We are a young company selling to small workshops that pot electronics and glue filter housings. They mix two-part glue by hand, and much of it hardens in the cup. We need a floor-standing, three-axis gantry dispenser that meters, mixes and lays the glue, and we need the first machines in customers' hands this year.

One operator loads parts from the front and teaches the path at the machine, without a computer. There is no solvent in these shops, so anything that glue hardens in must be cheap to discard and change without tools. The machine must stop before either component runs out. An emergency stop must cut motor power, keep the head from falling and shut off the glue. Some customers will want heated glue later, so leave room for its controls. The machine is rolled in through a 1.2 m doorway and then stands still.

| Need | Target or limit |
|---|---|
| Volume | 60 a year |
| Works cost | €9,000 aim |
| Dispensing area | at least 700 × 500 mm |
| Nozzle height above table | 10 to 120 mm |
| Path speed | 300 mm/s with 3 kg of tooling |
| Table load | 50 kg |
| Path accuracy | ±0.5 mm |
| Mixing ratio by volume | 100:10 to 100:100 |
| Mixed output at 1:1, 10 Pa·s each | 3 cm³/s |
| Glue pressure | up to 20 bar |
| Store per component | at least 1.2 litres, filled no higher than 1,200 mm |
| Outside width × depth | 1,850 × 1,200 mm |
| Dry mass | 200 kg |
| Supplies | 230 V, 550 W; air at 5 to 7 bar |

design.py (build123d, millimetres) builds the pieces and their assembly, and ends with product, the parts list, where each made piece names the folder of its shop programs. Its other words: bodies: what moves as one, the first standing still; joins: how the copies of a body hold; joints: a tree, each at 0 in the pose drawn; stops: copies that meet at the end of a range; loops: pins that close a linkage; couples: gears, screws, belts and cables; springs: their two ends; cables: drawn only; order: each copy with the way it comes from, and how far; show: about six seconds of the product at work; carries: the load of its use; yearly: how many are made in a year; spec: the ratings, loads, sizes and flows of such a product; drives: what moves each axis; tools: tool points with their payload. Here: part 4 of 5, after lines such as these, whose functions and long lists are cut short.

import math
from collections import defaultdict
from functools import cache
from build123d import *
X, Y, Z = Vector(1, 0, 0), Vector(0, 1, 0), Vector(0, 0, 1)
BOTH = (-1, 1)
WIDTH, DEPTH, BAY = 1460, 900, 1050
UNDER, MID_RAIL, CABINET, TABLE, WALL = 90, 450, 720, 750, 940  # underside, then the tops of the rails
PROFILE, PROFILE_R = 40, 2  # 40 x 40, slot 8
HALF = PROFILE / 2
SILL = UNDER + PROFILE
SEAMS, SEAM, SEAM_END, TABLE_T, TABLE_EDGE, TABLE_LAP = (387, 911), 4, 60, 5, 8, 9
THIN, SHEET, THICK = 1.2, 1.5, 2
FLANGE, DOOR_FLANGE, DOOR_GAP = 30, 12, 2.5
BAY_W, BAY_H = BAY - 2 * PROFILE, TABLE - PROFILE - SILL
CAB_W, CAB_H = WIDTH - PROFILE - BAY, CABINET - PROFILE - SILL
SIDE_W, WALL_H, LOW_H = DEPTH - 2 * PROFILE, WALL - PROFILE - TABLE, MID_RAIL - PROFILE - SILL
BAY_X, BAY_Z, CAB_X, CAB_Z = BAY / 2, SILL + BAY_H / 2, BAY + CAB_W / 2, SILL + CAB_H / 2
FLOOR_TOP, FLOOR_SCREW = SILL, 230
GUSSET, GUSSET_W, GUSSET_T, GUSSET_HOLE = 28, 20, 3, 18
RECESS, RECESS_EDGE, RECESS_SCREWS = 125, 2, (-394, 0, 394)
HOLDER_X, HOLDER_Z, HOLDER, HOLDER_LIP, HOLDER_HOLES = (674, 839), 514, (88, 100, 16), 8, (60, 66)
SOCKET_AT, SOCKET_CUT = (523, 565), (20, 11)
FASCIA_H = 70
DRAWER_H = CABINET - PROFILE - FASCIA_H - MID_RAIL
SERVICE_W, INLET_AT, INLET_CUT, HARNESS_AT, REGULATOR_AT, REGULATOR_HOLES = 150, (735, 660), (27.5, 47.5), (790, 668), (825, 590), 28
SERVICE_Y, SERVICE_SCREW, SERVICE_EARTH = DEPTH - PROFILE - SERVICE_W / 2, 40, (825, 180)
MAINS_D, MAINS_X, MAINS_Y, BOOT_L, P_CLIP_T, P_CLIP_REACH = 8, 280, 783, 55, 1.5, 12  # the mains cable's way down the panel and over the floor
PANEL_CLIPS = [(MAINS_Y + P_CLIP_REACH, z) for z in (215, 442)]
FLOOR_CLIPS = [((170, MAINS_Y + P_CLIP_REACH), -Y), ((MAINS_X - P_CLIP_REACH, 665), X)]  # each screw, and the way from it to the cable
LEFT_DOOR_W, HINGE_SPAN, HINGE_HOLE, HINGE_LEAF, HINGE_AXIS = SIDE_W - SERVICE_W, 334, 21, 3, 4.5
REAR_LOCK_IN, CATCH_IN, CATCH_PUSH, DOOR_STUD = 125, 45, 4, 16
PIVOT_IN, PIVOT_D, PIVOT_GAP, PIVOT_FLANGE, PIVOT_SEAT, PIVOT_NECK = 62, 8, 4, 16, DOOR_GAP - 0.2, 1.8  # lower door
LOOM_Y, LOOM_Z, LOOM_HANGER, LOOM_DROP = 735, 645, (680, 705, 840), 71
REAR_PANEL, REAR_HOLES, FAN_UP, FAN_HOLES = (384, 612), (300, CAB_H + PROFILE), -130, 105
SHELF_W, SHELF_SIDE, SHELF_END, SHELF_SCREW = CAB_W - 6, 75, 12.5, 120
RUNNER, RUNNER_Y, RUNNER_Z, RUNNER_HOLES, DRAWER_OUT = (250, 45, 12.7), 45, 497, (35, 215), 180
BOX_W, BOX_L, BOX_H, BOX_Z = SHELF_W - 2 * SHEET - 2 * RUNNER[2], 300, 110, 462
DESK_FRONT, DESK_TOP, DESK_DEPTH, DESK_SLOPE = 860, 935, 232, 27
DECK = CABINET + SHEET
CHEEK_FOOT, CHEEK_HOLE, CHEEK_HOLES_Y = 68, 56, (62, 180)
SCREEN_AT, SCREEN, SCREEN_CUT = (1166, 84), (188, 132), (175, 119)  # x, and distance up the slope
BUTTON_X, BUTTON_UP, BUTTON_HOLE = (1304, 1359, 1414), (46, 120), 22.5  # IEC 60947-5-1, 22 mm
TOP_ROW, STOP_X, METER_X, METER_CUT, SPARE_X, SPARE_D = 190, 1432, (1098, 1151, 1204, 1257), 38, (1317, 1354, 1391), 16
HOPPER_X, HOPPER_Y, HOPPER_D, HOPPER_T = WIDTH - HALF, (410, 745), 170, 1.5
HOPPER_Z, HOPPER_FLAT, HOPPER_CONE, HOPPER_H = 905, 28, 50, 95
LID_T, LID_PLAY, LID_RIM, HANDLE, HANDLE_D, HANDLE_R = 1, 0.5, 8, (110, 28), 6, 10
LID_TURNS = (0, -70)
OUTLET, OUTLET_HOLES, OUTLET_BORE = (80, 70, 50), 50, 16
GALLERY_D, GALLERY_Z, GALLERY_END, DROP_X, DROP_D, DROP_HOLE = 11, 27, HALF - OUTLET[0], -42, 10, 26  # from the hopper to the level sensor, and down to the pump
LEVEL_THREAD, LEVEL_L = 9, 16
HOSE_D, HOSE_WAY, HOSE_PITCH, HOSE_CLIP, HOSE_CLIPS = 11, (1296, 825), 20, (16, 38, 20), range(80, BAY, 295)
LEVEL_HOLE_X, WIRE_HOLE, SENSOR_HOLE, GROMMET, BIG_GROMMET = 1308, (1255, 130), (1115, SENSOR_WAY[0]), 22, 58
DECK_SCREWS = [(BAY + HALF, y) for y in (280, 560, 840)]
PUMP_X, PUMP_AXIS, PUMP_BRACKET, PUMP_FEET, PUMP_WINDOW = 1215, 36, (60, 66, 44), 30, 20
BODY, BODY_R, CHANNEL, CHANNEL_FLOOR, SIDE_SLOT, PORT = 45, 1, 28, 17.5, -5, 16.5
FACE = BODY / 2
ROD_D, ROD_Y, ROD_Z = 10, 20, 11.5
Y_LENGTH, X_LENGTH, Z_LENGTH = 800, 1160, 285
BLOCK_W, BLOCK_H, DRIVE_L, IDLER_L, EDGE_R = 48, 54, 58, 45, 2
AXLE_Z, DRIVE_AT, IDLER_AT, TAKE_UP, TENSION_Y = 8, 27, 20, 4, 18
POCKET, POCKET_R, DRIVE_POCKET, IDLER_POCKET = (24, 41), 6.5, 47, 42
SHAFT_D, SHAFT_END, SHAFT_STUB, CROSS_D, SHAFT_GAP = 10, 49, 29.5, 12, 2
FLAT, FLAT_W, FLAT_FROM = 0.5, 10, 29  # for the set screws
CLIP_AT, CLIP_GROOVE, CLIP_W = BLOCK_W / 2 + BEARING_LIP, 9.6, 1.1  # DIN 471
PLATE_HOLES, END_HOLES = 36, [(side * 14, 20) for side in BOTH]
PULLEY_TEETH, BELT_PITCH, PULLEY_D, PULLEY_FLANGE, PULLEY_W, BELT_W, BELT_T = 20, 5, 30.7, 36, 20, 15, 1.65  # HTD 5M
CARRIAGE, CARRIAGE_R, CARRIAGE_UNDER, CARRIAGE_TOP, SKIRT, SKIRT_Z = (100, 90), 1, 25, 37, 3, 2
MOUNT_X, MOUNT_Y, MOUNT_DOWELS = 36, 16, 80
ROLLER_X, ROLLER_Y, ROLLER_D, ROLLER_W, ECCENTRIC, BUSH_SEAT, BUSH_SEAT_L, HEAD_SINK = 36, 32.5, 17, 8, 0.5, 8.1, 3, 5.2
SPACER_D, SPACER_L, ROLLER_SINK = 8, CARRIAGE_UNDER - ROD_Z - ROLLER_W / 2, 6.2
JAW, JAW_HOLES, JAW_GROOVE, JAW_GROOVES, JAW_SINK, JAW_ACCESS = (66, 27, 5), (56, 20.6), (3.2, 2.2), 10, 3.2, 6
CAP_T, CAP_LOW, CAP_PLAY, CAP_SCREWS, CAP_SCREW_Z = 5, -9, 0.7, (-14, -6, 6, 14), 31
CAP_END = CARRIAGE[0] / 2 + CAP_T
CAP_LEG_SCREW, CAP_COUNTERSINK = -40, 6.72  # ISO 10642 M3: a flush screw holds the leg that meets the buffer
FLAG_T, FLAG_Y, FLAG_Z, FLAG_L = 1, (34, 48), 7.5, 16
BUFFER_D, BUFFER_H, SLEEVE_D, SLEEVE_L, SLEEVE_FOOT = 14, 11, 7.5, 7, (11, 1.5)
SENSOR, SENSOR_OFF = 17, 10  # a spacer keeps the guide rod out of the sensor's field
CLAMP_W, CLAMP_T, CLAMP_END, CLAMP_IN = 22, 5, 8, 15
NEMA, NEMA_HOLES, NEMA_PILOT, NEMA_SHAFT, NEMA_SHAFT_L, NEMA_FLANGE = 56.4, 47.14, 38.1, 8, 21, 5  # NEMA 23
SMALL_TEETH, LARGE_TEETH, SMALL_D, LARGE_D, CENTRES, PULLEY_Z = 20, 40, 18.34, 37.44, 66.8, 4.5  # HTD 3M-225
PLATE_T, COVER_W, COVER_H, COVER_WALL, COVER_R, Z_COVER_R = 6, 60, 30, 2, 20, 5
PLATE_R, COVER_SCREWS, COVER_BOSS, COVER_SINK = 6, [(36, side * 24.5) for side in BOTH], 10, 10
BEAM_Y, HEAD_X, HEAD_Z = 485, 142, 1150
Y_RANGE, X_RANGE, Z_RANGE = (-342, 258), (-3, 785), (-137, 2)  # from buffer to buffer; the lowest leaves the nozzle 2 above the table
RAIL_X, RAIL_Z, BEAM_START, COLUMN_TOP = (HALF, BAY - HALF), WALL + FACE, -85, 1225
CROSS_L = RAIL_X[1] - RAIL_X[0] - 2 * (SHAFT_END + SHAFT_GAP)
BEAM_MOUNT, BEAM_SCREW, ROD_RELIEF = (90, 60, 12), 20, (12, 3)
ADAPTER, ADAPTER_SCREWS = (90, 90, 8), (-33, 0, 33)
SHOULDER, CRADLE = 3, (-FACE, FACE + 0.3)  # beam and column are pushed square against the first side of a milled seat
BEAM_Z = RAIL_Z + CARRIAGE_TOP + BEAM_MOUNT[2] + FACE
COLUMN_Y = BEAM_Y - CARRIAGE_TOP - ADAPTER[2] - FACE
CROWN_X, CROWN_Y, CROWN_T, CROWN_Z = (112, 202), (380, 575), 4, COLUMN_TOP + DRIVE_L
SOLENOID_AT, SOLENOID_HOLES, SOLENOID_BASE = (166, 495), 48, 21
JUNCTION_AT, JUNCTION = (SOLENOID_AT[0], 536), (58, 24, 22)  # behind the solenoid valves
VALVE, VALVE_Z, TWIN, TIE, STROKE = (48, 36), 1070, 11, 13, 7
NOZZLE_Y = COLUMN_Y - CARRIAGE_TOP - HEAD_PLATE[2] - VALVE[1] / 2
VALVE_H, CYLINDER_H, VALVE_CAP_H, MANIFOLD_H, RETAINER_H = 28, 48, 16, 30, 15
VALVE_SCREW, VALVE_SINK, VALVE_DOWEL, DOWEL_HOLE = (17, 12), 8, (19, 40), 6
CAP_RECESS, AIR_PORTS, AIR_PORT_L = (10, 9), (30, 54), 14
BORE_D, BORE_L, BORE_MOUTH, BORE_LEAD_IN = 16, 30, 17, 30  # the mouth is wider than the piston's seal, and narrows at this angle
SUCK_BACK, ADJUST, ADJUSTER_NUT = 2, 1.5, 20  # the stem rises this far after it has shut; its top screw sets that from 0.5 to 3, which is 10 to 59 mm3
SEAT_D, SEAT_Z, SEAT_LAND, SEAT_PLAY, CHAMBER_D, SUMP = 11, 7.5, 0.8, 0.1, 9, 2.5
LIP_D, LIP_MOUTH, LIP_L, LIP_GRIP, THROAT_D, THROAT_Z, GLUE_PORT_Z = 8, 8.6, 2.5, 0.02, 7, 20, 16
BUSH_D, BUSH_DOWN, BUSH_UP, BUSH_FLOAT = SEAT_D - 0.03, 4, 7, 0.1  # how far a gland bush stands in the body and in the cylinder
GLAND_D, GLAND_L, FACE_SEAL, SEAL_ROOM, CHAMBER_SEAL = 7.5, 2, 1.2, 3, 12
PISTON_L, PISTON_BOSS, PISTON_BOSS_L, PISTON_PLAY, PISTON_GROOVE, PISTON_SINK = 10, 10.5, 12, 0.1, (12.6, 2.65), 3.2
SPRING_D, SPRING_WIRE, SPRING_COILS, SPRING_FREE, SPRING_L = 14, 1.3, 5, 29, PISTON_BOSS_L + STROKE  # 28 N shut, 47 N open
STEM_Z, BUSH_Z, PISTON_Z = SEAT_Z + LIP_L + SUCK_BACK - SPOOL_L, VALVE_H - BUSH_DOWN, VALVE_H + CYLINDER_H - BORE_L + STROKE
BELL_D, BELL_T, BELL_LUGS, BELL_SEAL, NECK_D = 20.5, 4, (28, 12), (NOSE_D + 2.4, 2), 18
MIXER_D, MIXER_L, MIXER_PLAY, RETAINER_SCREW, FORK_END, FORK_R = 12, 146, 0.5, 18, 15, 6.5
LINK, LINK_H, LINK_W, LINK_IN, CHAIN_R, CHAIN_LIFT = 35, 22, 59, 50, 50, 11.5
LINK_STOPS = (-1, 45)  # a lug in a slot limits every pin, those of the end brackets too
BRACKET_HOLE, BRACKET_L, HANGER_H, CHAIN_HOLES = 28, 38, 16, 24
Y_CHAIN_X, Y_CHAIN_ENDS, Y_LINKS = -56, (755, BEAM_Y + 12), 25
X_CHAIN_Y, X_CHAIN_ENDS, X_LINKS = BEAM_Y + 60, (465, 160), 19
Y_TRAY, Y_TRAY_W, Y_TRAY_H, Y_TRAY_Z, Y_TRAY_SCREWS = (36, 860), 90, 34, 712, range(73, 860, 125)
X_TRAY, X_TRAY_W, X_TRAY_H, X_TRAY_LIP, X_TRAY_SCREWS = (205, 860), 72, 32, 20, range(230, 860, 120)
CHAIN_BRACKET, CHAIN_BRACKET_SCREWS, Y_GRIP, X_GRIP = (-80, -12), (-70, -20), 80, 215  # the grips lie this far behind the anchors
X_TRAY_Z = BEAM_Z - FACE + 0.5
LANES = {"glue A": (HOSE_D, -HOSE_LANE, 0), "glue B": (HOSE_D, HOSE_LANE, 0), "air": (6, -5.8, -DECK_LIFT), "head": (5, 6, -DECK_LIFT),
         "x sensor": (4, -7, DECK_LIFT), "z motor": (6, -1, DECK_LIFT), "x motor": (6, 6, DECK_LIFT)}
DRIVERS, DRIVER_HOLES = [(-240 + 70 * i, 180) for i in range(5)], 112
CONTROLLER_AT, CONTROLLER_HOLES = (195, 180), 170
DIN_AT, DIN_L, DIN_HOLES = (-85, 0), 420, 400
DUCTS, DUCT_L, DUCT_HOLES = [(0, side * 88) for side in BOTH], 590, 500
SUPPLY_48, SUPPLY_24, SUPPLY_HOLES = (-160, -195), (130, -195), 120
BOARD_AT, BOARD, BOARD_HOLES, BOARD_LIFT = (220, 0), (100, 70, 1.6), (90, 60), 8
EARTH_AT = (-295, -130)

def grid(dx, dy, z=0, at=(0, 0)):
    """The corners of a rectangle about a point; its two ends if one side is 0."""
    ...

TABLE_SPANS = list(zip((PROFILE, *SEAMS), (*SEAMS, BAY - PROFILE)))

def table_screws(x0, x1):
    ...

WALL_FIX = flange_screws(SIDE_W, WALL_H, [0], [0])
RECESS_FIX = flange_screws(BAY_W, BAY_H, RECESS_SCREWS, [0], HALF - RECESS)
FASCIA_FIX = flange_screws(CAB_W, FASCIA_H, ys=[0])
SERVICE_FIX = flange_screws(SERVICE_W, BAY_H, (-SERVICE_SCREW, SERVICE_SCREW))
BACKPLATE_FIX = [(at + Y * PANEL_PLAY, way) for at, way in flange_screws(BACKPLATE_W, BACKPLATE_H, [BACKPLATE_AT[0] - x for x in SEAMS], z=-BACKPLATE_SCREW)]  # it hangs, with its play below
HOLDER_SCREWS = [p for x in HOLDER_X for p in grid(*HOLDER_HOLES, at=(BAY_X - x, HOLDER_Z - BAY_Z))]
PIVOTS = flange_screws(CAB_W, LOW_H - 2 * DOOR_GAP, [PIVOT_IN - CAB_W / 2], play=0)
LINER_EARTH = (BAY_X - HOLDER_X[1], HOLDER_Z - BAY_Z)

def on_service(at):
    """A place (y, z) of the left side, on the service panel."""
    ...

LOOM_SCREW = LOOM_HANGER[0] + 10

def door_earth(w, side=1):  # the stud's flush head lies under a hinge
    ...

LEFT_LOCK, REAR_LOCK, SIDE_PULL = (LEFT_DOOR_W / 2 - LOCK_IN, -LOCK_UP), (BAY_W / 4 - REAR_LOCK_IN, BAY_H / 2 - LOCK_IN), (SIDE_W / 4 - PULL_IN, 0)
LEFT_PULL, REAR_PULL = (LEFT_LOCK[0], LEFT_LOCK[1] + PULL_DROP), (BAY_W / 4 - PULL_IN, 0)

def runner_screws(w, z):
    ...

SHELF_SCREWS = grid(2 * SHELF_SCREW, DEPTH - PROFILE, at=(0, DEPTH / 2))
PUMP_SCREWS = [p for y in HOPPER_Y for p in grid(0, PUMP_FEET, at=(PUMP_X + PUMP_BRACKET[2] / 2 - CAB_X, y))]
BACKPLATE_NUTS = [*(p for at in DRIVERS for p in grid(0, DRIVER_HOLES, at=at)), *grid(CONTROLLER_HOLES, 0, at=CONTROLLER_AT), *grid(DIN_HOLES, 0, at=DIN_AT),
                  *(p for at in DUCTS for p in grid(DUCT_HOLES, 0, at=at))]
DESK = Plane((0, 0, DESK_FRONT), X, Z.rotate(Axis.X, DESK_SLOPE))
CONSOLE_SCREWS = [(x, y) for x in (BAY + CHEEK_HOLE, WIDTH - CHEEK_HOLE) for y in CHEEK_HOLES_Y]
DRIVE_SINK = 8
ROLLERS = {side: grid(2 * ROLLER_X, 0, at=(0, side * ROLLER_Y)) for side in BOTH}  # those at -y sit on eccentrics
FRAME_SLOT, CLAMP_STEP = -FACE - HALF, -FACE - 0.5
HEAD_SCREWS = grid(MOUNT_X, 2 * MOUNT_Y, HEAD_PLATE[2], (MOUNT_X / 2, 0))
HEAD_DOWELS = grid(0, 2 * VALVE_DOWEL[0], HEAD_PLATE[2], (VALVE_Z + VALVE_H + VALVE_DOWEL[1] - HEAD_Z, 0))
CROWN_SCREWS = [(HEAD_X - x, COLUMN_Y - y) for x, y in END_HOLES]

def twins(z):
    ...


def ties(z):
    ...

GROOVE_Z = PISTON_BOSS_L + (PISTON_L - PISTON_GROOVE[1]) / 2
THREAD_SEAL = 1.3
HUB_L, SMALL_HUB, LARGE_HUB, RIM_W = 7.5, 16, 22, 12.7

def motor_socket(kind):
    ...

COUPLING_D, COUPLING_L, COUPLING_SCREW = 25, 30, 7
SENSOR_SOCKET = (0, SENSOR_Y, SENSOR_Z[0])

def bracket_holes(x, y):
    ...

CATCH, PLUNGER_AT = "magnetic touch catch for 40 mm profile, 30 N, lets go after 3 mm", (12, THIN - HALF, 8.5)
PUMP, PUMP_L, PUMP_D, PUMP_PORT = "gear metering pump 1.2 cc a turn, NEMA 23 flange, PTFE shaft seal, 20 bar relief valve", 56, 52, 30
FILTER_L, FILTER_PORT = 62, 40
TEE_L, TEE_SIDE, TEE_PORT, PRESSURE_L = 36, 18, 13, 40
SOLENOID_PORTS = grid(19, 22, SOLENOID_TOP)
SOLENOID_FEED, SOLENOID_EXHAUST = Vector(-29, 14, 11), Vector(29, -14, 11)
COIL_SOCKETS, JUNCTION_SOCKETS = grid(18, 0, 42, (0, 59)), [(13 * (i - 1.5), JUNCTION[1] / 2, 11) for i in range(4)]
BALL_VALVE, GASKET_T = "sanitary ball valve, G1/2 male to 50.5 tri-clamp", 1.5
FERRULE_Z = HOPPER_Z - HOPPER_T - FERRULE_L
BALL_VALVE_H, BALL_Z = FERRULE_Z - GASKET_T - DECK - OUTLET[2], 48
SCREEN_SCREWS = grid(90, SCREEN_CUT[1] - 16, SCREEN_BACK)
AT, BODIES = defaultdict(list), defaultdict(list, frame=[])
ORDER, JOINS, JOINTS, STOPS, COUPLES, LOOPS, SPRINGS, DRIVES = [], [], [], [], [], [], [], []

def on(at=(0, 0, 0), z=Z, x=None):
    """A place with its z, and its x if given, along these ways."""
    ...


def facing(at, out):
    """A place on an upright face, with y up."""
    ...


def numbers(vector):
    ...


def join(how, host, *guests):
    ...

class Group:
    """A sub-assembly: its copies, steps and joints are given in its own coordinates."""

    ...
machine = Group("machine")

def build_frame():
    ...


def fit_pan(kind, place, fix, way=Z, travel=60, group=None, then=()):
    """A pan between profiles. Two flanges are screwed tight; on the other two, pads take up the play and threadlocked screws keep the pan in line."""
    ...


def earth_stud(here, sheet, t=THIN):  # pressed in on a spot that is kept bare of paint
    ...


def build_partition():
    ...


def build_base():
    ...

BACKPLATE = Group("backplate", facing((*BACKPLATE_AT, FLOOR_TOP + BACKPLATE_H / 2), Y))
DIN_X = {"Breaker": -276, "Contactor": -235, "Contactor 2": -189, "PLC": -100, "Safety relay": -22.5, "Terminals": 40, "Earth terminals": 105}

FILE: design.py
def build_electrics():
    panel = BACKPLATE
    plate = panel.put("Backplate")
    join("press", plate, *panel.step([panel.copy("Standoff", on(p)) for p in grid(*BOARD_HOLES, -THICK, BOARD_AT)], -Z))
    join("press", plate, *panel.each("Clinch nut M4", [Vector(p) - Z * THICK for p in BACKPLATE_NUTS], -Z))
    for kind, places, holes, foot in (("Stepper driver", DRIVERS, (0, DRIVER_HOLES), 3), ("Motion controller", [CONTROLLER_AT], (CONTROLLER_HOLES, 0), 3),
                                      ("Wire duct", DUCTS, (DUCT_HOLES, 0), 2), ("DIN rail", [DIN_AT], (DIN_HOLES, 0), 1)):
        panel.each(kind, places, Z)
        panel.screws("Button", 4, 8 if foot > THICK else 6, [p for at in places for p in grid(*holes, at=at)], Z, foot)
    for kind, x in reversed(DIN_X.items()):
        join("clamp", "DIN rail-1", panel.put(kind.removesuffix(" 2"), on((x, 0)), -X, x - DIN_AT[0] + DIN_L / 2 + 70))  # each also clips on and off from the front
    for kind, at in (("Motor supply", SUPPLY_48), ("Control supply", SUPPLY_24)):
        panel.put(kind, on(at), Z)
        panel.screws("Button", 4, 6, grid(SUPPLY_HOLES, 0, at=at), -Z, THICK)
    panel.put("Interface board", on((*BOARD_AT, BOARD_LIFT)), Z)
    panel.screws("Button", 3, 8, grid(*BOARD_HOLES, BOARD_LIFT, BOARD_AT), Z, BOARD[2])
    earth_stud(panel.at(on(EARTH_AT)), plate, THICK)
    here = machine.at(panel.base)
    top, bottom = ([at for at, way in BACKPLATE_FIX if way == out] for out in (Y, -Y))
    join("glue", plate, *panel.each("Panel pad", bottom, -Y))
    here.slot_nuts(top, -Y, Z)
    here.take(panel, Z, DEPTH / 2)
    here.screws("Button", 5, 12, top, -Y, THICK)
    here.screws("Button", 5, 8, bottom, Y, THICK)
    hooks = [(x, LOOM_SCREW, TABLE - PROFILE) for x in SEAMS]
    machine.slot_nuts(hooks, -Z, Y)
    machine.step([machine.copy("Loom hanger", on((x, LOOM_HANGER[1], TABLE - PROFILE - LOOM_DROP))) for x in SEAMS], Y, DEPTH - LOOM_HANGER[0] + HALF)
    machine.screws("Button", 5, 12, hooks, -Z, THICK)
    for at, toward in FLOOR_CLIPS:
        clip = machine.at(on((*at, FLOOR_TOP), Z, toward))
        clip.put("Cable clip", way=Z)
        clip.screws("Button", 5, 8, [(0, 0)], Z, 2 * P_CLIP_T)


PUMPS, HOMES, LEADS = {}, {}, {}


def pump_unit(name, y):
    unit = Group(name, on((PUMP_X, y, MID_RAIL + SHEET + PUMP_AXIS), X))
    length = PUMP_BRACKET[2]
    unit.put("Pump bracket")
    motor = unit.unit(["Long motor", "Long motor shaft"], Location(), -Z, moving=name)
    unit.screws("Cap", 5, 12, grid(NEMA_HOLES, NEMA_HOLES), -Z, NEMA_FLANGE)
    unit.put("Pump coupling", on((0, 0, length / 2)), Z, length, name)
    unit.unit(["Pump", "Pump shaft"], on((0, 0, length), -Z, -X), Z, moving=name)
    unit.screws("Cap", 5, 12, grid(NEMA_HOLES, NEMA_HOLES, length), Z, NEMA_FLANGE)
    unit.at(body=name).screws("Set", 4, 8, [(0, NEMA_SHAFT / 2 - FLAT, length / 2 + side * COUPLING_SCREW) for side in BOTH], Y, 8)
    unit.put("Glue filter", on((0, 0, length + PUMP_L)), Z)
    LEADS[name] = unit.plugs("Motor plug", [motor_socket("Long motor")], X)[0]
    unit.each("Hose fitting", [(0, 18, length + PUMP_L + FILTER_PORT)], Y)
    outlet, way = Vector(0, PUMP_D / 2, length + PUMP_PORT), X if name == "pump A" else -X  # the two pressure sensors point at each other, clear of the drawer
    unit.put("Outlet tee", on(outlet, Y, way), Y)
    port = outlet + Y * TEE_PORT + way * TEE_SIDE
    unit.each("Pressure sensor", [port], way)
    LEADS[f"pressure {name[-1]}"] = unit.plugs("Signal plug", [port + way * PRESSURE_L], way)[0]
    unit.joint(name, "hinge", (0, 0), Z)
    DRIVES.append({"joint": name, "by": motor, "rated": 1.5, "peak": 3, "speed": 1800})
    PUMPS[name] = unit
    return unit


def build_shelf():
    shelf = Group("shelf", on((CAB_X, 0, MID_RAIL)))
    shelf.put("Pump shelf")
    for side in BOTH:
        shelf.unit(["Runner", "Runner slide"], on((side * (SHELF_W / 2 - SHEET), RUNNER_Y, RUNNER_Z - MID_RAIL), X * -side), X * -side, moving="drawer")
        shelf.screws("Button", 4, 6, [at for at, way in runner_screws(SHELF_W, MID_RAIL) if way.X == side], X * side)
    for name, y in zip(("pump A", "pump B"), HOPPER_Y):
        shelf.take(pump_unit(name, y), Z, 100)
    shelf.screws("Button", 5, 12, PUMP_SCREWS, -Z)
    here = machine.at(shelf.base)
    here.slot_nuts(SHELF_SCREWS, Z, X)
    here.take(shelf, Z, 10, then=[Y * DEPTH])
    for at in SHELF_SCREWS:
        here.screws("Button", 5, 12, [at], Z, SHEET, [Y * math.copysign(60, at[1] - DEPTH / 2)])
    drawer = Group("drawer", body="drawer")
    front = facing((CAB_X, 0, MID_RAIL + DRAWER_H / 2), -Y)
    join("weld", drawer.put("Drawer front", front), drawer.put("Drawer box", on((CAB_X, 0, BOX_Z)), Y))  # TIG stitches
    join("snap", "Drawer front-1", drawer.put("Flush pull", front, -Y))
    machine.take(drawer, -Y, BOX_L + 20)
    for side in BOTH:
        machine.at(on((CAB_X, 0, BOX_Z)), "drawer").screws("Button", 4, 6, [at for at, way in runner_screws(BOX_W, BOX_Z) if way.X == side], X * -side, THIN, [X * -side * 60, Z * 300])
    machine.joint("drawer", "slide", (CAB_X, RUNNER_Y, RUNNER_Z), -Y, range=[0, DRAWER_OUT], holds_by="hand")  # the slides' own detents keep it shut


SWITCHES = {(0, 1): "Reset button", (1, 1): "Lamp lens", (2, 1): "Selector knob", (0, 0): "Start button", (1, 0): "Lamp lens", (2, 0): "Stop button"}


def build_console():
    console = Group("console")
    shell = console.put("Console shell", on((BAY, 0, DECK)))
    for kind, x, out, points in (("Left cheek", BAY, -X, CONSOLE_SCREWS[:2]), ("Right cheek", WIDTH, X, CONSOLE_SCREWS[2:])):
        side = Group(kind)
        cheek = side.put(kind, on((x, 0, DECK)))
        join("press", cheek, *side.each("Clinch nut M5", [(*p, DECK + SHEET) for p in points], Z))
        console.take(side, out, 80)
        join("weld", shell, cheek)  # TIG, ground flush
    stop = on((STOP_X, TOP_ROW, DESK_TOP))
    console.put("Contact block", stop, -Z, 15, then=[X * -CHEEK_FOOT, Z * (DECK - DESK_TOP)])
    console.unit(["Emergency collar", "Emergency mushroom"], stop, Z)
    for kind, places in (("Blanking plug", METER_X), ("Hole plug", SPARE_X)):
        join("snap", shell, *console.each(kind, [(x, TOP_ROW, DESK_TOP) for x in places], Z))
    desk, down = console.at(DESK.location), Z.rotate(Axis.X, -DESK_SLOPE) * (DECK - DESK_TOP)
    for (column, row), head in sorted(SWITCHES.items(), reverse=True):
        place = on((BUTTON_X[column], BUTTON_UP[row]))
        desk.put("Lamp block" if head == "Lamp lens" else "Contact block", place, -Z, 15, then=[X * -CHEEK_FOOT, down])
        desk.put("Legend plate", place, Z)
        desk.unit([head] if head == "Lamp lens" else ["Button bezel", head], place, Z)
    screen, glass = desk.unit(["Touchscreen", "Screen glass"], on(SCREEN_AT), Z)
    join("glue", screen, glass)
    desk.step([desk.copy("Screen clamp", on(SCREEN_AT, Z, X * side)) for side in BOTH], -Z, 35, [X * HALF, down])
    desk.at(on(SCREEN_AT)).screws("Button", 4, 8, SCREEN_SCREWS, -Z, 2, [X * HALF, down])
    console.put("Deck", on((BAY, 0, CABINET)), -Z)
    console.step([console.copy("Console bracket", on((x, PROFILE, CABINET))) for x, _ in CONSOLE_SCREWS[::2]], -Z)
    console.screws("Button", 5, 8, [(x, y, CABINET - THICK * (y == CHEEK_HOLES_Y[0])) for x, y in CONSOLE_SCREWS], -Z)
    console.put("Harness grommet", on((*WIRE_HOLE, DECK)), -Z, 10)
    console.put("Harness grommet", on((*HOSE_WAY, DECK)), Z)
    console.each("Grommet", [(*p, DECK) for p in [(LEVEL_HOLE_X, y) for y in HOPPER_Y] + [SENSOR_HOLE]], Z)
    machine.slot_nuts([(p[0], p[1], CABINET) for p in DECK_SCREWS + [p for y in HOPPER_Y for p in grid(0, OUTLET_HOLES, at=(HOPPER_X, y))]], Z, Y)
    front = [(x, PROFILE, CABINET - HALF) for x, _ in CONSOLE_SCREWS[::2]]
    machine.slot_nuts(front, Y, X)
    machine.take(console, Z, 250)
    machine.screws("Button", 5, 12, front, Y, THICK, [Z * -PROFILE, X * (WIDTH - BAY)])
    machine.screws("Button", 5, 12, [(*p, DECK) for p in DECK_SCREWS], Z)


def build_hoppers():
    for name, y, turn in zip("AB", HOPPER_Y, LID_TURNS):
        here = machine.at(on((HOPPER_X, y, 0)))
        outlet = here.sub("outlet", on((0, 0, DECK)))
        outlet.put("Outlet block")
        outlet.each("Hose fitting", [(DROP_X, 0)], -Z)
        outlet.each("Level sensor", [(GALLERY_END, 0, GALLERY_Z)], -X)
        LEADS[f"level {name}"] = outlet.plugs("Signal plug", [(GALLERY_END - LEVEL_L, 0, GALLERY_Z)], -X)[0]
        here.take(outlet, Z)
        here.screws("Cap", 5, 55, grid(0, OUTLET_HOLES, DECK + OUTLET[2] - 6), Z)
        valve = here.unit(["Ball valve", "Ball valve lever"], on((0, 0, DECK + OUTLET[2])), Z, moving=f"tap {name}")
        here.joint(f"tap {name}", "hinge", (0, -20, DECK + OUTLET[2] + BALL_Z), Y, range=[0, 90], holds_by=valve)
        joint = on((0, 0, FERRULE_Z - GASKET_T / 2))
        here.put("Clamp gasket", joint, Z)
        hopper = here.sub("hopper")
        ferrule = hopper.put("Hopper ferrule", on((0, 0, FERRULE_Z)))
        bowl = hopper.put("Hopper", on((0, 0, HOPPER_Z)), Z)
        join("weld", ferrule, bowl)  # TIG
        here.take(hopper, Z)
        for side in BOTH:
            half = here.put("Clamp half", joint * on(x=X * side), Y * side, 30)
            JOINS.extend([half, other, "clamp"] for other in (ferrule, valve[0]))
        lid = here.sub("lid", Location((0, 0, HOPPER_Z + HOPPER_H), turn))
        cover = lid.put("Hopper lid", on(z=-Z))
        join("weld", cover, lid.put("Lid handle", on((0, 0, LID_T)), Z))  # TIG
        here.take(lid, Z)
        join("rests", bowl, cover)


def fit_door(name, kind, place, w, h, pull, lock=None, turn=0):
    """place: the middle of the opening, with the hinges at -x. The locks stand open."""
    here, leaf = machine.at(place), Group(name, place, name)
    up = Y * here.way(Y).Z
    catch = Vector(w / 2 - CATCH_IN, 0, -HALF) + up * h / 2
    fit_catch(f"{name} catch", here, catch, up)
    sheet = leaf.put(kind)
    if lock:  # the locked doors are those with mains behind them
        earth_stud(leaf.at(on((*door_earth(w, -1 if turn < 0 else 1), -THIN), -Z, Y)), sheet)
    hinges = grid(0, HINGE_SPAN, at=(HINGE_HOLE - HALF - w / 2, 0))
    for at in hinges:
        leaf.at(body="frame").unit(["Hinge frame leaf", "Hinge door leaf"], on(at), Z, moving=name)
    leaf.screws("Button", 5, 10, [Vector(at) + X * HINGE_HOLE for at in hinges], Z, HINGE_LEAF)
    leaf.each("Nut M5", [Vector(at) + X * HINGE_HOLE - Z * THIN for at in hinges], -Z)
    join("snap", sheet, leaf.put("Flush pull", on(pull, Z, Y), Z))
    if lock:
        barrel = leaf.unit(["Lock body", "Lock tongue"], Location(lock, turn - 90), -Z, moving=f"{name} lock")
        leaf.put("Lock bezel", on(lock), Z)
    posts = [Vector(at) - X * HINGE_HOLE for at in hinges]
    here.slot_nuts(posts, Z, Y)
    here.take(leaf, Z)
    here.screws("Button", 5, 14, posts, Z, HINGE_LEAF)
    here.joint(name, "hinge", Vector(hinges[0]) + Z * HINGE_AXIS, -Y, range=[0, 172], holds_by="hand")  # its magnetic catch keeps it shut
    if lock:
        leaf.joint(f"{name} lock", "hinge", lock, Z, range=[0, 90], holds_by=barrel)


def fit_catch(name, here, at, up):
    here.slot_nuts([at], -up, X)
    catch = here.at(on(at, -up, -Z.cross(-up)))
    catch.unit(["Door catch", "Catch plunger"], Location(), Z, 20, moving=name, then=[Y * -150])
    catch.joint(name, "slide", PLUNGER_AT, Y, range=[0, CATCH_PUSH])
    here.screws("Cap", 5, 16, [at], -up, 5, [up * -10, Z * 150])


RECESS_WALL = RECESS - THIN
SERVICE = facing((0, SERVICE_Y, BAY_Z), -X)


def build_panels():
    fit_pan("Fascia", facing((CAB_X, 0, CABINET - PROFILE - FASCIA_H / 2), -Y), FASCIA_FIX)
    recess = Group("recess")
    back = recess.at(facing((BAY_X, RECESS, BAY_Z), Y))
    liner = back.put("Recess liner")
    join("press", liner, *back.each("Clinch nut M4", HOLDER_SCREWS, Z))
    earth_stud(back.at(on(LINER_EARTH)), liner)
    recess.step([recess.copy("Pendant holder", facing((x, RECESS_WALL, HOLDER_Z), -Y)) for x in HOLDER_X], -Y)
    back.screws("Button", 4, 6, HOLDER_SCREWS, -Z, 2 * THIN)
    socket = facing((SOCKET_AT[0], RECESS_WALL, SOCKET_AT[1]), -Y)
    join("snap", liner, recess.put("Pendant socket", socket, -Y))
    fit_pan(None, back.base, RECESS_FIX, way=-Z, travel=RECESS + 30, group=recess)
    join("press", "Pendant socket-1", machine.put("Pendant plug", socket, -Y))  # plugged in by hand and held by its contacts
    pendant = machine.unit(["Pendant", "Pendant keypad", "Pendant bezel", "Pendant display"], facing((HOLDER_X[0], RECESS_WALL, HOLDER_Z), -Y), Z, 55, then=[Y * -RECESS])
    join("rests", "Pendant holder-1", pendant[0])
    service = Group("service panel", SERVICE)
    sheet = service.put("Service panel")
    earth_stud(service.at(on((*on_service(SERVICE_EARTH), -THIN), -Z, -X)), sheet)
    for at in PANEL_CLIPS:
        clip = service.at(on((*on_service(at), -THIN), -Z))
        clip.screws("Button", 5, 10, [(0, 0)], -Z, THIN)
        clip.put("Cable clip", way=Z)
        clip.each("Nut M5", [(0, 0, 2 * P_CLIP_T)], Z)
    service.put("Harness grommet", on(on_service(HARNESS_AT)), Z)
    service.put("Air regulator", on(on_service(REGULATOR_AT)), Z)
    service.screws("Button", 4, 8, grid(REGULATOR_HOLES, 0, at=on_service(REGULATOR_AT)), -Z, THIN)
    fit_pan(None, SERVICE, SERVICE_FIX, group=service, then=[Z * -40, X * SERVICE_W, Z * 100])
    mains = machine.at(SERVICE * on(on_service(INLET_AT)))
    inlet = mains.put("Mains inlet", way=Z)
    join("snap", sheet, inlet)
    join("press", inlet, mains.put("Inlet boot", way=-Z))
    for x, out in ((0, -X), (BAY, X)):
        wall = machine.at(facing((x, DEPTH / 2, TABLE + WALL_H / 2), out))
        for at in grid(SIDE_W, WALL_H, -HALF):
            corner = wall.at(on(at, Z * at[0] * at[1], X * -at[0]))
            for along, way in ((X, Y), (Y, X)):
                corner.slot_nuts([along * GUSSET_HOLE], way, along)
            corner.put("Corner bracket", way=(X + Y).normalized(), travel=20)
            for along, way in ((X, Y), (Y, X)):
                corner.screws("Button", 5, 12, [along * GUSSET_HOLE], way, GUSSET_T, [(X + Y) * HALF, Z * PROFILE])
        fit_pan("Side wall", wall.base, WALL_FIX)


def build_table():
    top = machine.at(on((0, 0, TABLE)))
    for kind, span in zip(("Left table plate", "Middle table plate", "Right table plate"), TABLE_SPANS):
        top.slot_nuts([p[:2] for p in table_screws(*span)], Z, X)
        top.put(kind, way=Z, travel=20, then=[X * math.copysign(HALF, BAY_X - sum(span) / 2), Z * 200])
        top.screws("Sunk", 5, 16, table_screws(*span), Z)


def build_doors():
    fit_door("left door", "Left door", on((0, PROFILE + LEFT_DOOR_W / 2, BAY_Z), -X, Y), LEFT_DOOR_W, BAY_H, LEFT_PULL, LEFT_LOCK)
    for name, side in (("front side door", 1), ("back side door", -1)):
        fit_door(name, "Right door", on((WIDTH, DEPTH / 2 - side * SIDE_W / 4, CAB_Z), X, Y * side), SIDE_W / 2, CAB_H, SIDE_PULL)
    for kind, side in (("Rear door", 1), ("Second rear door", -1)):
        fit_door(kind.lower(), kind, on((BAY_X + side * BAY_W / 4, DEPTH, BAY_Z), Y, X * -side), BAY_W / 2, BAY_H, REAR_PULL, (REAR_LOCK[0], side * REAR_LOCK[1]), side * 90)
    rear = Group("rear panel", facing((CAB_X, DEPTH, CAB_Z), Y))
    rear.put("Rear panel")
    rear.unit(["Fan", "Fan rotor"], on((0, FAN_UP)), -Z, moving="fan")
    rear.screws("Button", 4, 8, grid(FAN_HOLES, FAN_HOLES, at=(0, FAN_UP)), Z, THIN)
    rear.joint("fan", "hinge", (0, FAN_UP, -12), Z)
    here = machine.at(rear.base)
    here.slot_nuts(grid(*REAR_HOLES), Z, X)
    here.take(rear, Z)
    here.screws("Button", 5, 12, grid(*REAR_HOLES), Z, THIN)


def build_lower_door():
    here = machine.at(facing((CAB_X, 0, SILL + LOW_H / 2), -Y))
    fit_catch("lower door catch", here, Vector(CAB_W / 2 - CATCH_IN, LOW_H / 2, -HALF), Y)
    leaf = here.sub("lower door")
    leaf.put("Lower door", body="lower door")
    for at, way in PIVOTS:
        leaf.put("Pivot bush", on(at + way * DOOR_GAP, -way), way, 10)
        here.slot_nuts([at + way * DOOR_GAP], -way, X)
    here.take(leaf, Z, 60)
    for at, way in PIVOTS:
        here.screws("Button", 5, 14, [at], -way, PIVOT_SEAT + PIVOT_NECK - DOOR_GAP, [Z * -100, X * CAB_W * 1.2])
    here.joint("lower door", "hinge", PIVOTS[0][0], -Y, range=[0, 143], holds_by="hand")  # its magnetic catch keeps it shut


ALONG, BACK = on(z=X), on(z=-X, x=-Y)  # a section laid along the module


def across(x, y=0):
    """A place on a pulley's axis."""
    return on((x, y, AXLE_Z), Y, -X)


def drive_end(module, shaft_kind, side, rotor):
    end = module.sub("drive end")
    housing = end.put("Drive block", ALONG)
    pulley = end.put("Drive pulley", across(DRIVE_AT), -X, DRIVE_POCKET + 5, rotor)
    spindle = end.put(shaft_kind, on((DRIVE_AT, 0, AXLE_Z), Y * side), Y * side, 2 * SHAFT_END, rotor)
    for out in (Y, -Y):
        outer, inner = end.unit(["Drive bearing outer", "Drive bearing inner"], on(Vector(DRIVE_AT, 0, AXLE_Z) + out * BLOCK_W / 2, out), out, moving=rotor)
        join("press", housing, outer)
        join("press", spindle, inner)
        join("snap", spindle, end.put("Circlip", on(Vector(DRIVE_AT, 0, AXLE_Z) + out * CLIP_AT, out), out, body=rotor))
    end.at(body=rotor).screws("Set", 4, 8, [(DRIVE_AT - SHAFT_D / 2 + FLAT, 0, AXLE_Z)], -X, 8)
    return end, pulley


def idler_end(module, length):
    end, x, body = module.sub("idler end"), -length - IDLER_AT, f"{module.name} idler"
    end.put("Idler block", on((-length, 0)) * BACK)
    wheel = end.sub("idler", body=body)
    pulley = wheel.put("Idler pulley", across(x))
    wheel.put("Idler spacer", across(x), Y, body=module.body)
    for out in (Y, -Y):
        outer, _ = wheel.unit(["Idler bearing outer", "Idler bearing inner"], on(Vector(x, 0, AXLE_Z) + out * (PULLEY_W / 2 - 5), out), out, moving=module.body)
        join("press", pulley, outer)
    end.take(wheel, X, IDLER_POCKET + 5)
    end.step([end.copy("Idler shim", on(Vector(x, 0, AXLE_Z) + out * PULLEY_W / 2, out)) for out in (Y, -Y)], X)
    end.put("Idler axle", across(x), Y, BLOCK_W + 5)
    end.screws("Cap", 4, 30, grid(0, 2 * TENSION_Y, AXLE_Z, (-length - IDLER_L, 0)), -X)
    end.joint(body, "hinge", (x, 0, AXLE_Z), Y)
    return end, pulley


def carriage(module, at, body, axis, rods, flag):
    group = module.sub("carriage", on((at, 0)), body)
    group.dowels(group.put("Carriage"), grid(MOUNT_DOWELS, 0, CARRIAGE_TOP))
    for side, points in ROLLERS.items():
        group.screws("Cap", 5, 30, points, Z, CARRIAGE_TOP - ROLLER_SINK)
        kind, shift = ("Roller spacer", 0) if side > 0 else ("Eccentric bush", ECCENTRIC)
        group.step([group.copy(kind, on((x + shift, y, CARRIAGE_UNDER - SPACER_L))) for x, y, _ in points], -Z)
        for x, y, _ in points:
            name = f"roller {len(AT['Roller']) + 1}"
            _, roller = group.unit(["Roller race", "Roller"], on((x, y, ROD_Z)), -Z, moving=name)
            group.joint(name, "hinge", (x, y, ROD_Z), Z)
            COUPLES.append({"follows": name, "drive": axis, "between": [roller, rods[side]], "friction": True})
        group.step([group.copy("Lock nut M5", on((x, y, ROD_Z - ROLLER_W / 2), -Z)) for x, y, _ in points], -Z)
    caps = {}
    for side, place in ((1, ALONG), (-1, BACK)):
        caps[side] = group.put("Wiper cap", on((side * CARRIAGE[0] / 2, 0)) * place, X * side)
        flagged = CAP_SCREWS[2:] if flag and side > 0 else ()
        if flagged:
            group.put("Home flag", on((CAP_END, 0)), X)
        group.screws("Button", 3, 12, [(side * (CAP_END + FLAG_T * (y in flagged)), y, CAP_SCREW_Z) for y in CAP_SCREWS], X * side)
        group.screws("Sunk", 3, 10, [(side * CAP_END, side * CAP_LEG_SCREW, CAP_SCREW_Z)], X * side, finish="blackened steel")
    return group, caps


def reducer(module, axis, side, toward, motor_kind, cover, rating, outlet=X):
    """outlet: the side of the motor that has the socket."""
    here = module.at(on((DRIVE_AT, side * BLOCK_W / 2, AXLE_Z), Y * side, toward))
    rotor, spindle = f"{axis} motor", f"{axis} shaft"
    mount = here.sub("motor mount")
    mount.put("Motor plate")
    seat = on((CENTRES, 0), Z, outlet)
    motor = mount.step([mount.copy(motor_kind, seat), mount.copy(f"{motor_kind} shaft", on((CENTRES, 0)), rotor)], -Z)
    mount.screws("Cap", 5, 10, grid(NEMA_HOLES, NEMA_HOLES, at=(CENTRES, 0)), -Z, NEMA_FLANGE)
    here.take(mount, Z, 130)
    here.screws("Cap", 4, 12, grid(PLATE_HOLES, PLATE_HOLES), Z, PLATE_T)
    small = here.put("Motor pulley", on((CENTRES, 0, PULLEY_Z)), Z, body=rotor)
    here.at(body=rotor).screws("Set", 4, 4, [(CENTRES, NEMA_SHAFT / 2 - FLAT, PULLEY_Z + HUB_L / 2)], Y, 4)
    flat = -Vector(toward.X, side * toward.Z)
    large = here.put("Reducer pulley", on((0, 0, PULLEY_Z), Z, flat.cross(Z)), Z, body=spindle)
    here.at(body=spindle).screws("Set", 4, 6, [flat * (SHAFT_D / 2 - FLAT) + Z * (PULLEY_Z + HUB_L / 2)], flat, 6, [flat * 12, Z * COVER_H])
    band = here.put("Reducer belt", on((0, 0, PULLEY_Z + HUB_L + RIM_W / 2)), in_place="wound")  # slipped over the flanges, then the plate is drawn back in its slots
    here.put(cover, on((0, 0, PLATE_T)), Z)
    here.screws("Cap", 3, 25, COVER_SCREWS, Z, PLATE_T + COVER_H - COVER_SINK)
    here.joint(rotor, "hinge", (CENTRES, 0), Z * side)
    COUPLES.append({"follows": rotor, "drive": spindle, "between": [small, large], "belt": band})
    DRIVES.append({"joint": axis, "by": motor, **rating})
    LEADS[rotor] = here.at(seat).plugs("Motor plug", [motor_socket(motor_kind)], X)[0]


def belt_module(module, axis, kinds, length, at, body, travel, shaft_kind, side, homes=True):
    """at: the carriage's place; travel: its limits along the module from there; side: where the shaft's long end stands out."""
    start = on((-length, 0)) * ALONG
    extrusion = module.put(kinds[0], start)
    rods = dict(zip(BOTH, module.step([module.copy(kinds[1], start * on((way * ROD_Y, ROD_Z))) for way in BOTH], -X, length + 5)))
    join("glue", extrusion, *rods.values())  # clamped onto the grooves' floors while wicking retaining compound is run in along the lips
    slide, caps = carriage(module, at, body, axis, rods, homes)
    module.take(slide, X, CAP_END - at + 5)
    jaw = module.put("Belt jaw", on((at, 0, CARRIAGE_UNDER - BELT_T)), X, CAP_END - at, body)
    end, pulley = drive_end(module, shaft_kind, side, f"{axis} shaft")
    module.take(end, X)
    module.screws("Cap", 5, 60, grid(0, 2 * PORT, -PORT), X, DRIVE_L - DRIVE_SINK)
    end, idler = idler_end(module, length)
    module.take(end, -X)
    module.screws("Cap", 5, 50, grid(0, 2 * PORT, -PORT, (-length, 0)), -X, IDLER_L - HEAD_SINK, finish="blackened steel")
    band = module.put(kinds[2], across(DRIVE_AT), in_place="threaded")  # an open length whose ends meet in the jaw; drawn closed
    module.at(body=body).screws("Cap", 3, 14, grid(*JAW_HOLES, at=(at, 0)), Z, CARRIAGE_TOP - JAW_SINK)
    if not any(joint["name"] == axis for joint in JOINTS):
        module.joint(f"{axis} shaft", "hinge", (DRIVE_AT, 0, AXLE_Z), Y)
        COUPLES.append({"follows": f"{axis} shaft", "drive": axis, "ratio": 360 / (PULLEY_TEETH * BELT_PITCH) * round(sum(module.way(X))), "between": [pulley, jaw], "belt": band})
    COUPLES.append({"follows": f"{module.name} idler", "drive": f"{axis} shaft", "between": [idler, pulley], "belt": band})
    for way, limit in zip(BOTH, travel):
        seat, out = Vector(at + limit + way * (CAP_END + BUFFER_D / 2), -way * FACE, SIDE_SLOT), Y * -way
        module.slot_nuts([seat], out, X, "Module nut")
        _, rubber = module.unit(["Buffer sleeve", "Buffer"], on(seat, out), out)
        STOPS.append({"joint": axis, "at": limit * sum(module.way(X)), "between": [caps[way], rubber]})
        module.screws("Cap", 4, 12, [seat], out, SLEEVE_L)
    if homes:
        seat = Vector(at + travel[1] + CAP_END + FLAG_L - SENSOR / 2, FACE, SIDE_SLOT)
        module.slot_nuts([seat], Y, X, "Module nut")
        module.each("Sensor spacer", [seat], Y)
        module.unit(["Home sensor", "Home sensor face"], on((seat.X, 0)), Y)
        module.screws("Cap", 4, 30, [seat], Y, SENSOR_OFF + SENSOR - 2)
        HOMES[f"{axis} sensor"] = machine.at(module.base * on((seat.X, 0)), module.body)


def build_y_axis():
    end = IDLER_L + Y_LENGTH
    left, right = (Group(f"{name} rail", on((x, end, RAIL_Z), Z, Y)) for name, x in zip(("left", "right"), RAIL_X))
    kinds = ("Y rail", "Y guide rod", "Y belt")
    belt_module(left, "y", kinds, Y_LENGTH, BEAM_Y - end, "beam", Y_RANGE, "Through shaft", 1, homes=False)
    machine.joint("y", "slide", (HALF, BEAM_Y, RAIL_Z + ROD_Z), Y, "beam", range=list(Y_RANGE))
    reducer(left, "y", 1, X, "Long motor", "Belt cover", {"rated": 119, "peak": 238, "speed": 300})
    belt_module(right, "y", kinds, Y_LENGTH, BEAM_Y - end, "beam", Y_RANGE, "Drive shaft", 1)
    cross = Group("cross shaft", on((RAIL_X[0] + SHAFT_END + SHAFT_GAP, end + DRIVE_AT, RAIL_Z + AXLE_Z), X, Z), "y shaft")
    cross.put("Cross shaft")
    hubs = [on((0, 0, -SHAFT_GAP / 2)), on((0, 0, CROSS_L + SHAFT_GAP / 2), -Z, -X)]
    for hub in hubs:
        cross.at(hub).put("Shaft coupling", way=-Z)
        cross.at(hub).screws("Set", 4, 6, [(0, CROSS_D / 2, COUPLING_SCREW)], Y, 6)
    machine.take(left, Z)
    machine.take(cross, X)
    machine.take(right, X, COUPLING_L / 2, then=[Z * 100])
    for hub in hubs:
        machine.at(cross.base * hub, "y shaft").screws("Set", 4, 6, [(0, SHAFT_D / 2 - FLAT, -COUPLING_SCREW)], Y, 6)
    for module in (left, right):
        here, places = machine.at(module.base), (CLAMP_IN - Y_LENGTH, -CLAMP_IN)
        for out in (Y, -Y):
            here.slot_nuts([X * x + out * FACE + Z * SIDE_SLOT for x in places], out, X, "Module nut")
            here.slot_nuts([X * x + out * HALF + Z * FRAME_SLOT for x in places], out, X)
            here.step([here.copy("Rail clamp", facing(X * x + out * (FACE + CLAMP_T), -out)) for x in places], out, 15)
            here.screws("Cap", 4, 10, [(x, 0, SIDE_SLOT) for x in places], out, FACE + CLAMP_T)
            here.screws("Cap", 5, 16, [(x, 0, FRAME_SLOT) for x in places], out, FACE + CLAMP_T)

def build_x_axis():
    beam = Group("beam", on((BEAM_START, BEAM_Y, BEAM_Z), -Y, -X), "beam")
    belt_module(beam, "x", ("X beam", "X guide rod", "X belt"), X_LENGTH, BEAM_START - HEAD_X, "column", (-X_RANGE[1], -X_RANGE[0]), "Drive shaft", -1)
    reducer(beam, "x", -1, -Z, "X motor", "Belt cover", {"rated": 119, "peak": 238, "speed": 300})
    beam.joint("x", "slide", (BEAM_START - HEAD_X, 0, ROD_Z), -X, "column", range=list(X_RANGE))
    seats = [on((x, BEAM_Y, RAIL_Z + CARRIAGE_TOP), Z, Y) for x in RAIL_X]
    for seat in seats:
        here = Group(beam.name, seat, "beam", beam.steps)
        here.slot_nuts(grid(0, 2 * BEAM_SCREW, BEAM_MOUNT[2], (-SIDE_SLOT, 0)), -Z, Y, "Module nut")
        here.put("Beam mount", way=-Z)
        here.screws("Cap", 4, 12, grid(0, 2 * BEAM_SCREW, HEAD_SINK, (-SIDE_SLOT, 0)), -Z)
    machine.take(beam, Z, 80)
    for seat in seats:
        machine.at(seat, "beam").screws("Cap", 5, 16, grid(2 * MOUNT_X, 2 * MOUNT_Y), Z, BEAM_MOUNT[2] - HEAD_SINK)


SOLENOID = Vector(*SOLENOID_AT, CROWN_Z + CROWN_T)


def build_z_axis():
    column = Group("column", on((HEAD_X, COLUMN_Y, COLUMN_TOP), -Y, Z), "column")
    belt_module(column, "z", ("Z column", "Z guide rod", "Z belt"), Z_LENGTH, HEAD_Z - COLUMN_TOP, "head", Z_RANGE, "Drive shaft", -1)
    reducer(column, "z", -1, -Z, "Z motor", "Z belt cover", {"rated": 75, "peak": 150, "speed": 100, "brake": True}, -Y)
    column.joint("z", "slide", (HEAD_Z - COLUMN_TOP, 0, ROD_Z), X, "head", range=list(Z_RANGE))
    seat = facing((HEAD_X, BEAM_Y - CARRIAGE_TOP, BEAM_Z), -Y)
    here = Group(column.name, seat, "column", column.steps)
    here.slot_nuts([(0, y, ADAPTER[2]) for y in ADAPTER_SCREWS], -Z, Y, "Module nut")
    here.put("Column adapter", way=-Z)
    here.screws("Cap", 4, 10, [(0, y, 4.2) for y in ADAPTER_SCREWS], -Z)
    machine.take(column, -Y, 120)
    machine.at(seat, "column").screws("Cap", 5, 16, grid(2 * MOUNT_X, 2 * MOUNT_Y), Z, ADAPTER[2] + SHOULDER - HEAD_SINK)
    top = machine.at(body="column")
    top.put("Crown plate", on((CROWN_X[0], CROWN_Y[0], CROWN_Z)), Z)
    top.screws("Button", 4, 10, CROWN_SCREWS, Z, CROWN_Z + CROWN_T)
    box = top.at(on((*JUNCTION_AT, SOLENOID.Z)))
    box.put("Junction box", way=Z)
    box.screws("Cap", 4, 25, grid(SOLENOID_HOLES, 0), Z, JUNCTION[2])
    LEADS["junction"] = box.plugs("Signal plug", JUNCTION_SOCKETS, Y)
    top = top.at(on(SOLENOID))
    top.unit(["Air manifold", "Solenoid valves"], Location(), Z)
    top.screws("Cap", 4, 25, grid(SOLENOID_HOLES, 0), Z, SOLENOID_BASE)
    top.step([top.copy("Air elbow", on(p, Z, X * p[0])) for p in SOLENOID_PORTS], Z)
    top.each("Air fitting", [SOLENOID_FEED], -X)
    top.each("Silencer", [SOLENOID_EXHAUST], X)
    LEADS["coils"] = top.plugs("Signal plug", COIL_SOCKETS, Y)


NOZZLE = Vector(HEAD_X, NOZZLE_Y, VALVE_Z)
AIR_ELBOWS = {(side, z): on((side * TWIN, -VALVE[1] / 2, VALVE_H + z), -Y, Z.rotate(Axis.Y, side * lean)) for side in BOTH for z, lean in zip(AIR_PORTS, (50, 22))}


def build_head():
    plate = Group("head plate", on((HEAD_X, COLUMN_Y - CARRIAGE_TOP, HEAD_Z), -Y, Z), "head")
    plate.dowels(plate.put("Head plate"), HEAD_DOWELS)
    here = machine.at(plate.base, "head")
    here.take(plate, Z)
    here.screws("Cap", 5, 12, HEAD_SCREWS, Z, -HEAD_SINK)
    valve, top = Group("valve", on(NOZZLE), "head"), VALVE_H + CYLINDER_H
    valve.put("Valve body")
    valve.step([valve.copy("Lip seal", on(p, -Z)) for p in twins(BUSH_Z)], Z)
    valve.each("Gland bush", twins(BUSH_Z), Z)
    barrel = valve.sub("cylinder")
    cylinder = barrel.put("Valve cylinder", on((0, 0, VALVE_H)))
    barrel.each("Stem seal", twins(VALVE_H + BUSH_UP + GLAND_L / 2), -Z)
    valve.take(barrel, Z)
    screw_seat, anvils = PISTON_Z + PISTON_BOSS_L + PISTON_L - PISTON_SINK, {}
    for name, side in zip(("valve A", "valve B"), BOTH):
        floor = Vector(side * TWIN, 0, top - BORE_L)
        SPRINGS.append({"copy": valve.put("Valve spring", on(floor), Z), "from": ["head", numbers(valve.point(floor))], "to": [name, numbers(valve.point(floor + Z * SPRING_L))]})
        rod = valve.sub("piston", on((side * TWIN, 0)), name)
        piston = rod.put("Valve piston", on((0, 0, PISTON_Z)))
        rod.put("Piston seal", on((0, 0, PISTON_Z + GROOVE_Z + PISTON_GROOVE[1] / 2)), Z)
        rod.put("Valve stem", on((0, 0, STEM_Z)), -Z)
        anvils[name], = rod.screws("Cap", 3, 25, [(0, 0, screw_seat)], Z)  # locked and sealed with anaerobic sealant
        valve.take(rod, Z, top)
        valve.joint(name, "slide", (side * TWIN, 0, VALVE_H), -Z, range=[0, STROKE])
        STOPS.append({"joint": name, "at": STROKE, "between": [piston, cylinder]})
        DRIVES.append({"joint": name, "by": [cylinder, piston], "rated": 90, "peak": 125, "speed": 100})
    for kind, z in (("Lip seal", SEAT_Z), ("Valve seat", 0)):
        valve.step([valve.copy(kind, on(p)) for p in twins(z)], -Z)
    valve.each("Cap seal", twins(top - FACE_SEAL / 2), Z)
    valve.put("Valve cap", on((0, 0, top)), Z)
    valve.screws("Cap", 4, 70, ties(top), Z, VALVE_CAP_H)
    valve.each("Thread seal", twins(top + VALVE_CAP_H), Z)
    valve.each("Adjuster nut", twins(top + VALVE_CAP_H + THREAD_SEAL), Z)
    # Each top screw ends its piston's closing stroke, and so sets the suck-back; its head meets the lock nut before it can hold the valve open.
    adjusters = valve.screws("Hex", 5, 40, twins(top + VALVE_CAP_H + THREAD_SEAL + ADJUSTER_NUT), Z, ADJUST)
    STOPS.extend({"joint": name, "at": 0, "between": [anvil, adjuster]} for (name, anvil), adjuster in zip(anvils.items(), adjusters))
    valve.each("Chamber seal", twins(FACE_SEAL / 2), -Z)
    valve.put("Valve manifold", way=-Z)
    valve.screws("Cap", 4, 35, ties(0), -Z, MANIFOLD_H - 4.2)
    valve.put("Nose seal", on((0, 0, -MANIFOLD_H - BELL_SEAL[1] / 2)), -Z)
    valve.put("Mixer retainer", on((0, 0, -MANIFOLD_H)), -Z)
    valve.screws("Button", 4, 25, grid(2 * RETAINER_SCREW, 0), -Z, MANIFOLD_H + RETAINER_H)
    for out in (-X, X):
        valve.put("Glue elbow", facing(out * VALVE[0] / 2 + Z * GLUE_PORT_Z, out), out)
    machine.take(valve, -Y)
    here = machine.at(valve.base, "head")
    here.screws("Cap", 4, 35, grid(2 * VALVE_SCREW[0], 0, VALVE_H + VALVE_SCREW[1]), -Y, VALVE[1] / 2 - VALVE_SINK)
    here.step([here.copy("Air elbow", place) for place in AIR_ELBOWS.values()], -Y)
    here.put("Mixer", on((0, 0, -MANIFOLD_H)), -Z, turn={"at": numbers(NOZZLE), "axis": numbers(Z), "angle": 90})


class Chain:
    """An energy chain: a run on its tray, a bend, and a straight run up to the hanger. At long travel it curls into the hanger in a second bend of the same radius."""

    def __init__(self, name, start, run, links, end, hand):
        self.name, self.links, self.hand, self.place = name, links, hand, on(start, run.cross(Z), run)
        self.run, self.reach, self.rise = run, (end - start).dot(run), (end - start).Z
        self.drawn = self.headings(0)
        self.pivots = [Vector()]
        for heading in self.drawn:
            self.pivots.append(self.pivots[-1] + X.rotate(Axis.Z, heading) * LINK)

    @cache
    def headings(self, travel):
        def bent(flat, wrap):
            return [max(min(((i + 0.5) * LINK - flat) / CHAIN_R, wrap), math.pi - (self.links - i) * LINK / CHAIN_R, 0) for i in range(self.links)]

        def root(falling, low, high):
            for _ in range(22):
                middle = (low + high) / 2
                low, high = (middle, high) if falling(middle) > 0 else (low, middle)
            return low

        def end(flat, wrap):
            return [LINK * sum(map(part, bent(flat, wrap))) for part in (math.cos, math.sin)]

        def bearing(point, flat):
            return math.atan2(flat - point[0], point[1])

        def aimed(flat):
            return root(lambda wrap: bearing(hanger, flat) - bearing(end(flat, wrap), flat), 0, math.pi)
        hanger = (self.reach + travel * sum(self.run), self.rise)
        lying = root(lambda flat: math.dist(end(flat, aimed(flat)), (flat, 0)) - math.dist(hanger, (flat, 0)), 0, self.links * LINK - self.rise)
        return [math.degrees(angle) for angle in bent(lying, aimed(lying))]

    def bends(self, travel):
        """The angle at each link's far pin; the last is that in the hanger."""
        angles = self.headings(travel)
        return [b - a for a, b in zip(angles, angles[1:] + [180])]

    def link(self, i):
        return f"{self.name} link {i + 1}"

    def pose(self, travel):
        """How the links roll as the axis travels; the middle one and the last follow from the others."""
        return {self.link(i): round(b - a, 2) for i, (a, b) in enumerate(zip(self.bends(0)[:-1], self.bends(travel))) if i != self.links // 2}

    def fit(self, fixed, moving, grip, roof):
        here = machine.at(self.place, fixed)
        here.put("Chain anchor", way=Y)
        here.put("Cord grip", on((-grip, 0)), Y)
        here.screws("Button", 4, 8, bracket_holes(-BRACKET_HOLE, -CHAIN_LIFT) + bracket_holes(-grip, -CHAIN_LIFT), -Y, THICK)
        hanger = here.at(Location(self.pivots[-1], 180), moving)
        hanger.put("Chain hanger", way=Y)
        hanger.screws("Button", 4, 8 + roof, bracket_holes(BRACKET_HOLE, -HANGER_H), -Y, roof)
        carriers = [self.link(i) for i in range(1, self.links)] + [moving]
        for i, (heading, bend, carrier) in enumerate(zip(self.drawn, self.bends(0), carriers)):
            here.put("Chain link", Location(self.pivots[i], heading), body=self.link(i), in_place="opened")
            here.at(body=carrier).joint(self.link(i), "hinge", self.pivots[i + 1], -Z, range=[round(stop - bend, 2) for stop in LINK_STOPS], limp=True)
        LOOPS.append({"between": [self.link(0), fixed], "at": numbers(here.point(self.pivots[0])), "axis": numbers(here.way(Z))})

    def lane(self, name):
        """The way of one cable through the links."""
        here, (_, side, lift) = Group(self.name, self.place), LANES[name]
        return [(self.link(i), here.point((a + b) / 2 + (Z * side + Z.cross(b - a) * lift / LINK) * self.hand), here.way(b - a)) for i, (a, b) in enumerate(zip(self.pivots, self.pivots[1:]))]


Y_CHAIN = Chain("y", Vector(Y_CHAIN_X, Y_CHAIN_ENDS[0], Y_TRAY_Z + THICK + CHAIN_LIFT), -Y, Y_LINKS, Vector(Y_CHAIN_X, Y_CHAIN_ENDS[1], X_TRAY_Z - HANGER_H), 1)
X_CHAIN = Chain("x", Vector(X_CHAIN_ENDS[0], X_CHAIN_Y, X_TRAY_Z + THICK + CHAIN_LIFT), X, X_LINKS, Vector(X_CHAIN_ENDS[1], X_CHAIN_Y, CROWN_Z - HANGER_H), -1)


def build_chains():
    points = [(0, y, TABLE - HALF) for y in Y_TRAY_SCREWS]
    machine.slot_nuts(points, -X, Y)
    machine.put("Y chain tray", on((0, 0, Y_TRAY_Z)), -X)
    machine.screws("Button", 5, 12, points, -X, THICK)
    beam = machine.at(body="beam")
    for kind, screws in (("X chain tray", X_TRAY_SCREWS), ("Chain bracket", CHAIN_BRACKET_SCREWS)):
        points = [(x, BEAM_Y + FACE, BEAM_Z) for x in screws]
        beam.slot_nuts(points, Y, X, "Module nut")
        beam.put(kind, on((0, BEAM_Y + FACE, X_TRAY_Z)), Y, 100)
        beam.screws("Button", 4, 8, points, Y, THICK)
    Y_CHAIN.fit("frame", "beam", Y_GRIP, THICK)
    X_CHAIN.fit("beam", "column", X_GRIP, CROWN_T)
    for name, sensor in HOMES.items():
        LEADS[name] = sensor.plugs("Signal plug", [SENSOR_SOCKET], -Z)[0]
    points = [(x, DEPTH, TABLE - HALF) for x in HOSE_CLIPS]
    machine.slot_nuts(points, Y, X)
    machine.each("Hose clip", points, Y)
    machine.screws("Cap", 5, 30, points, Y, HOSE_CLIP[2])


for stage in (build_frame, build_base, build_partition, build_electrics, build_shelf, build_panels, build_console, build_table, build_y_axis, build_x_axis, build_z_axis, build_head,
              build_chains, build_hoppers, build_lower_door, build_doors):
    stage()


# ---------------------------------------------------------------- cables and hoses

CABLES = []
JACKET, SIGNAL, PALE_HOSE, BLUE_HOSE, BLACK_HOSE = "black rubber", "grey plastic", "#e2e2d2 plastic", "#5b9be0 plastic", "black plastic"
LIVE, NEUTRAL, EARTH, PLUS = "#6b3f22 plastic", "#2c5fc4 plastic", "#8fb52c plastic", "red plastic"
CABINET_LOOM_X, PRESSURE_X, TRAY_TURN, BEAM_TURN = 1150, 1275, 890, (60, 638)
HOSE_R, HOSE_ARCH = 38, (24, 36, 46)
HOSE_BELLIES = {"A": [((76, 478, 1100), -Y)], "B": [((140, 502, 1145), X - Z * 0.5), ((208, 466, 1108), X * 0.3 - Y)]}  # places and headings
DUCT_V, DUCT_END, DUCT_LIE, DUCT_OVER = DUCTS[1][1], DUCT_L / 2 + 14, 16, 54


def run(d, *corners, body="frame"):
    """Straight runs between corners, which are rounded to three and a half diameters."""
    points = [Vector(p) for p in corners]
    points = [p for p, before in zip(points, [None] + points) if before is None or (p - before).length > 1]
    ways = [b - a for a, b in zip(points, points[1:])]
    through = [(body, points[0], ways[0])]
    for corner, before, after in zip(points[1:], ways, ways[1:]):
        reach = min(3.5 * d, 0.49 * before.length, 0.49 * after.length)
        through += [(body, corner - before.normalized() * reach, before), (body, corner + after.normalized() * reach, after)]
    return through + [(body, points[-1], ways[-1])]


def hanging(start, points, end):
    """A free loop between two held ends."""
    spots = [start[1], *(Vector(p) for _, p in points), end[1]]
    return [start, *((body, at, b - a) for (body, _), a, at, b in zip(points, spots, spots[1:], spots[2:])), end]


def cable(d, finish, *stretches):
    CABLES.append({"d": d, "finish": finish, "through": [[body, numbers(at), numbers(way.normalized())] for stretch in stretches for body, at, way in stretch]})


def lay(d, finish, *corners, body="frame"):
    cable(d, finish, run(d, *corners, body=body))


def din(name, shift, row):
    return Vector(DIN_X[name] + shift, row * 33, 52)


def driver(i, shift):
    return Vector(DRIVERS[i][0] + 5, DRIVERS[i][1] + shift, 76)


def controller(shift, row):
    return Vector(CONTROLLER_AT[0] + shift, CONTROLLER_AT[1] + row * 47, 40)


def supply_screw(volts, pole):
    at, reach = (SUPPLY_48, 100) if volts == 48 else (SUPPLY_24, 72)
    return Vector(at[0] + reach, at[1] + 10 * pole, 16)
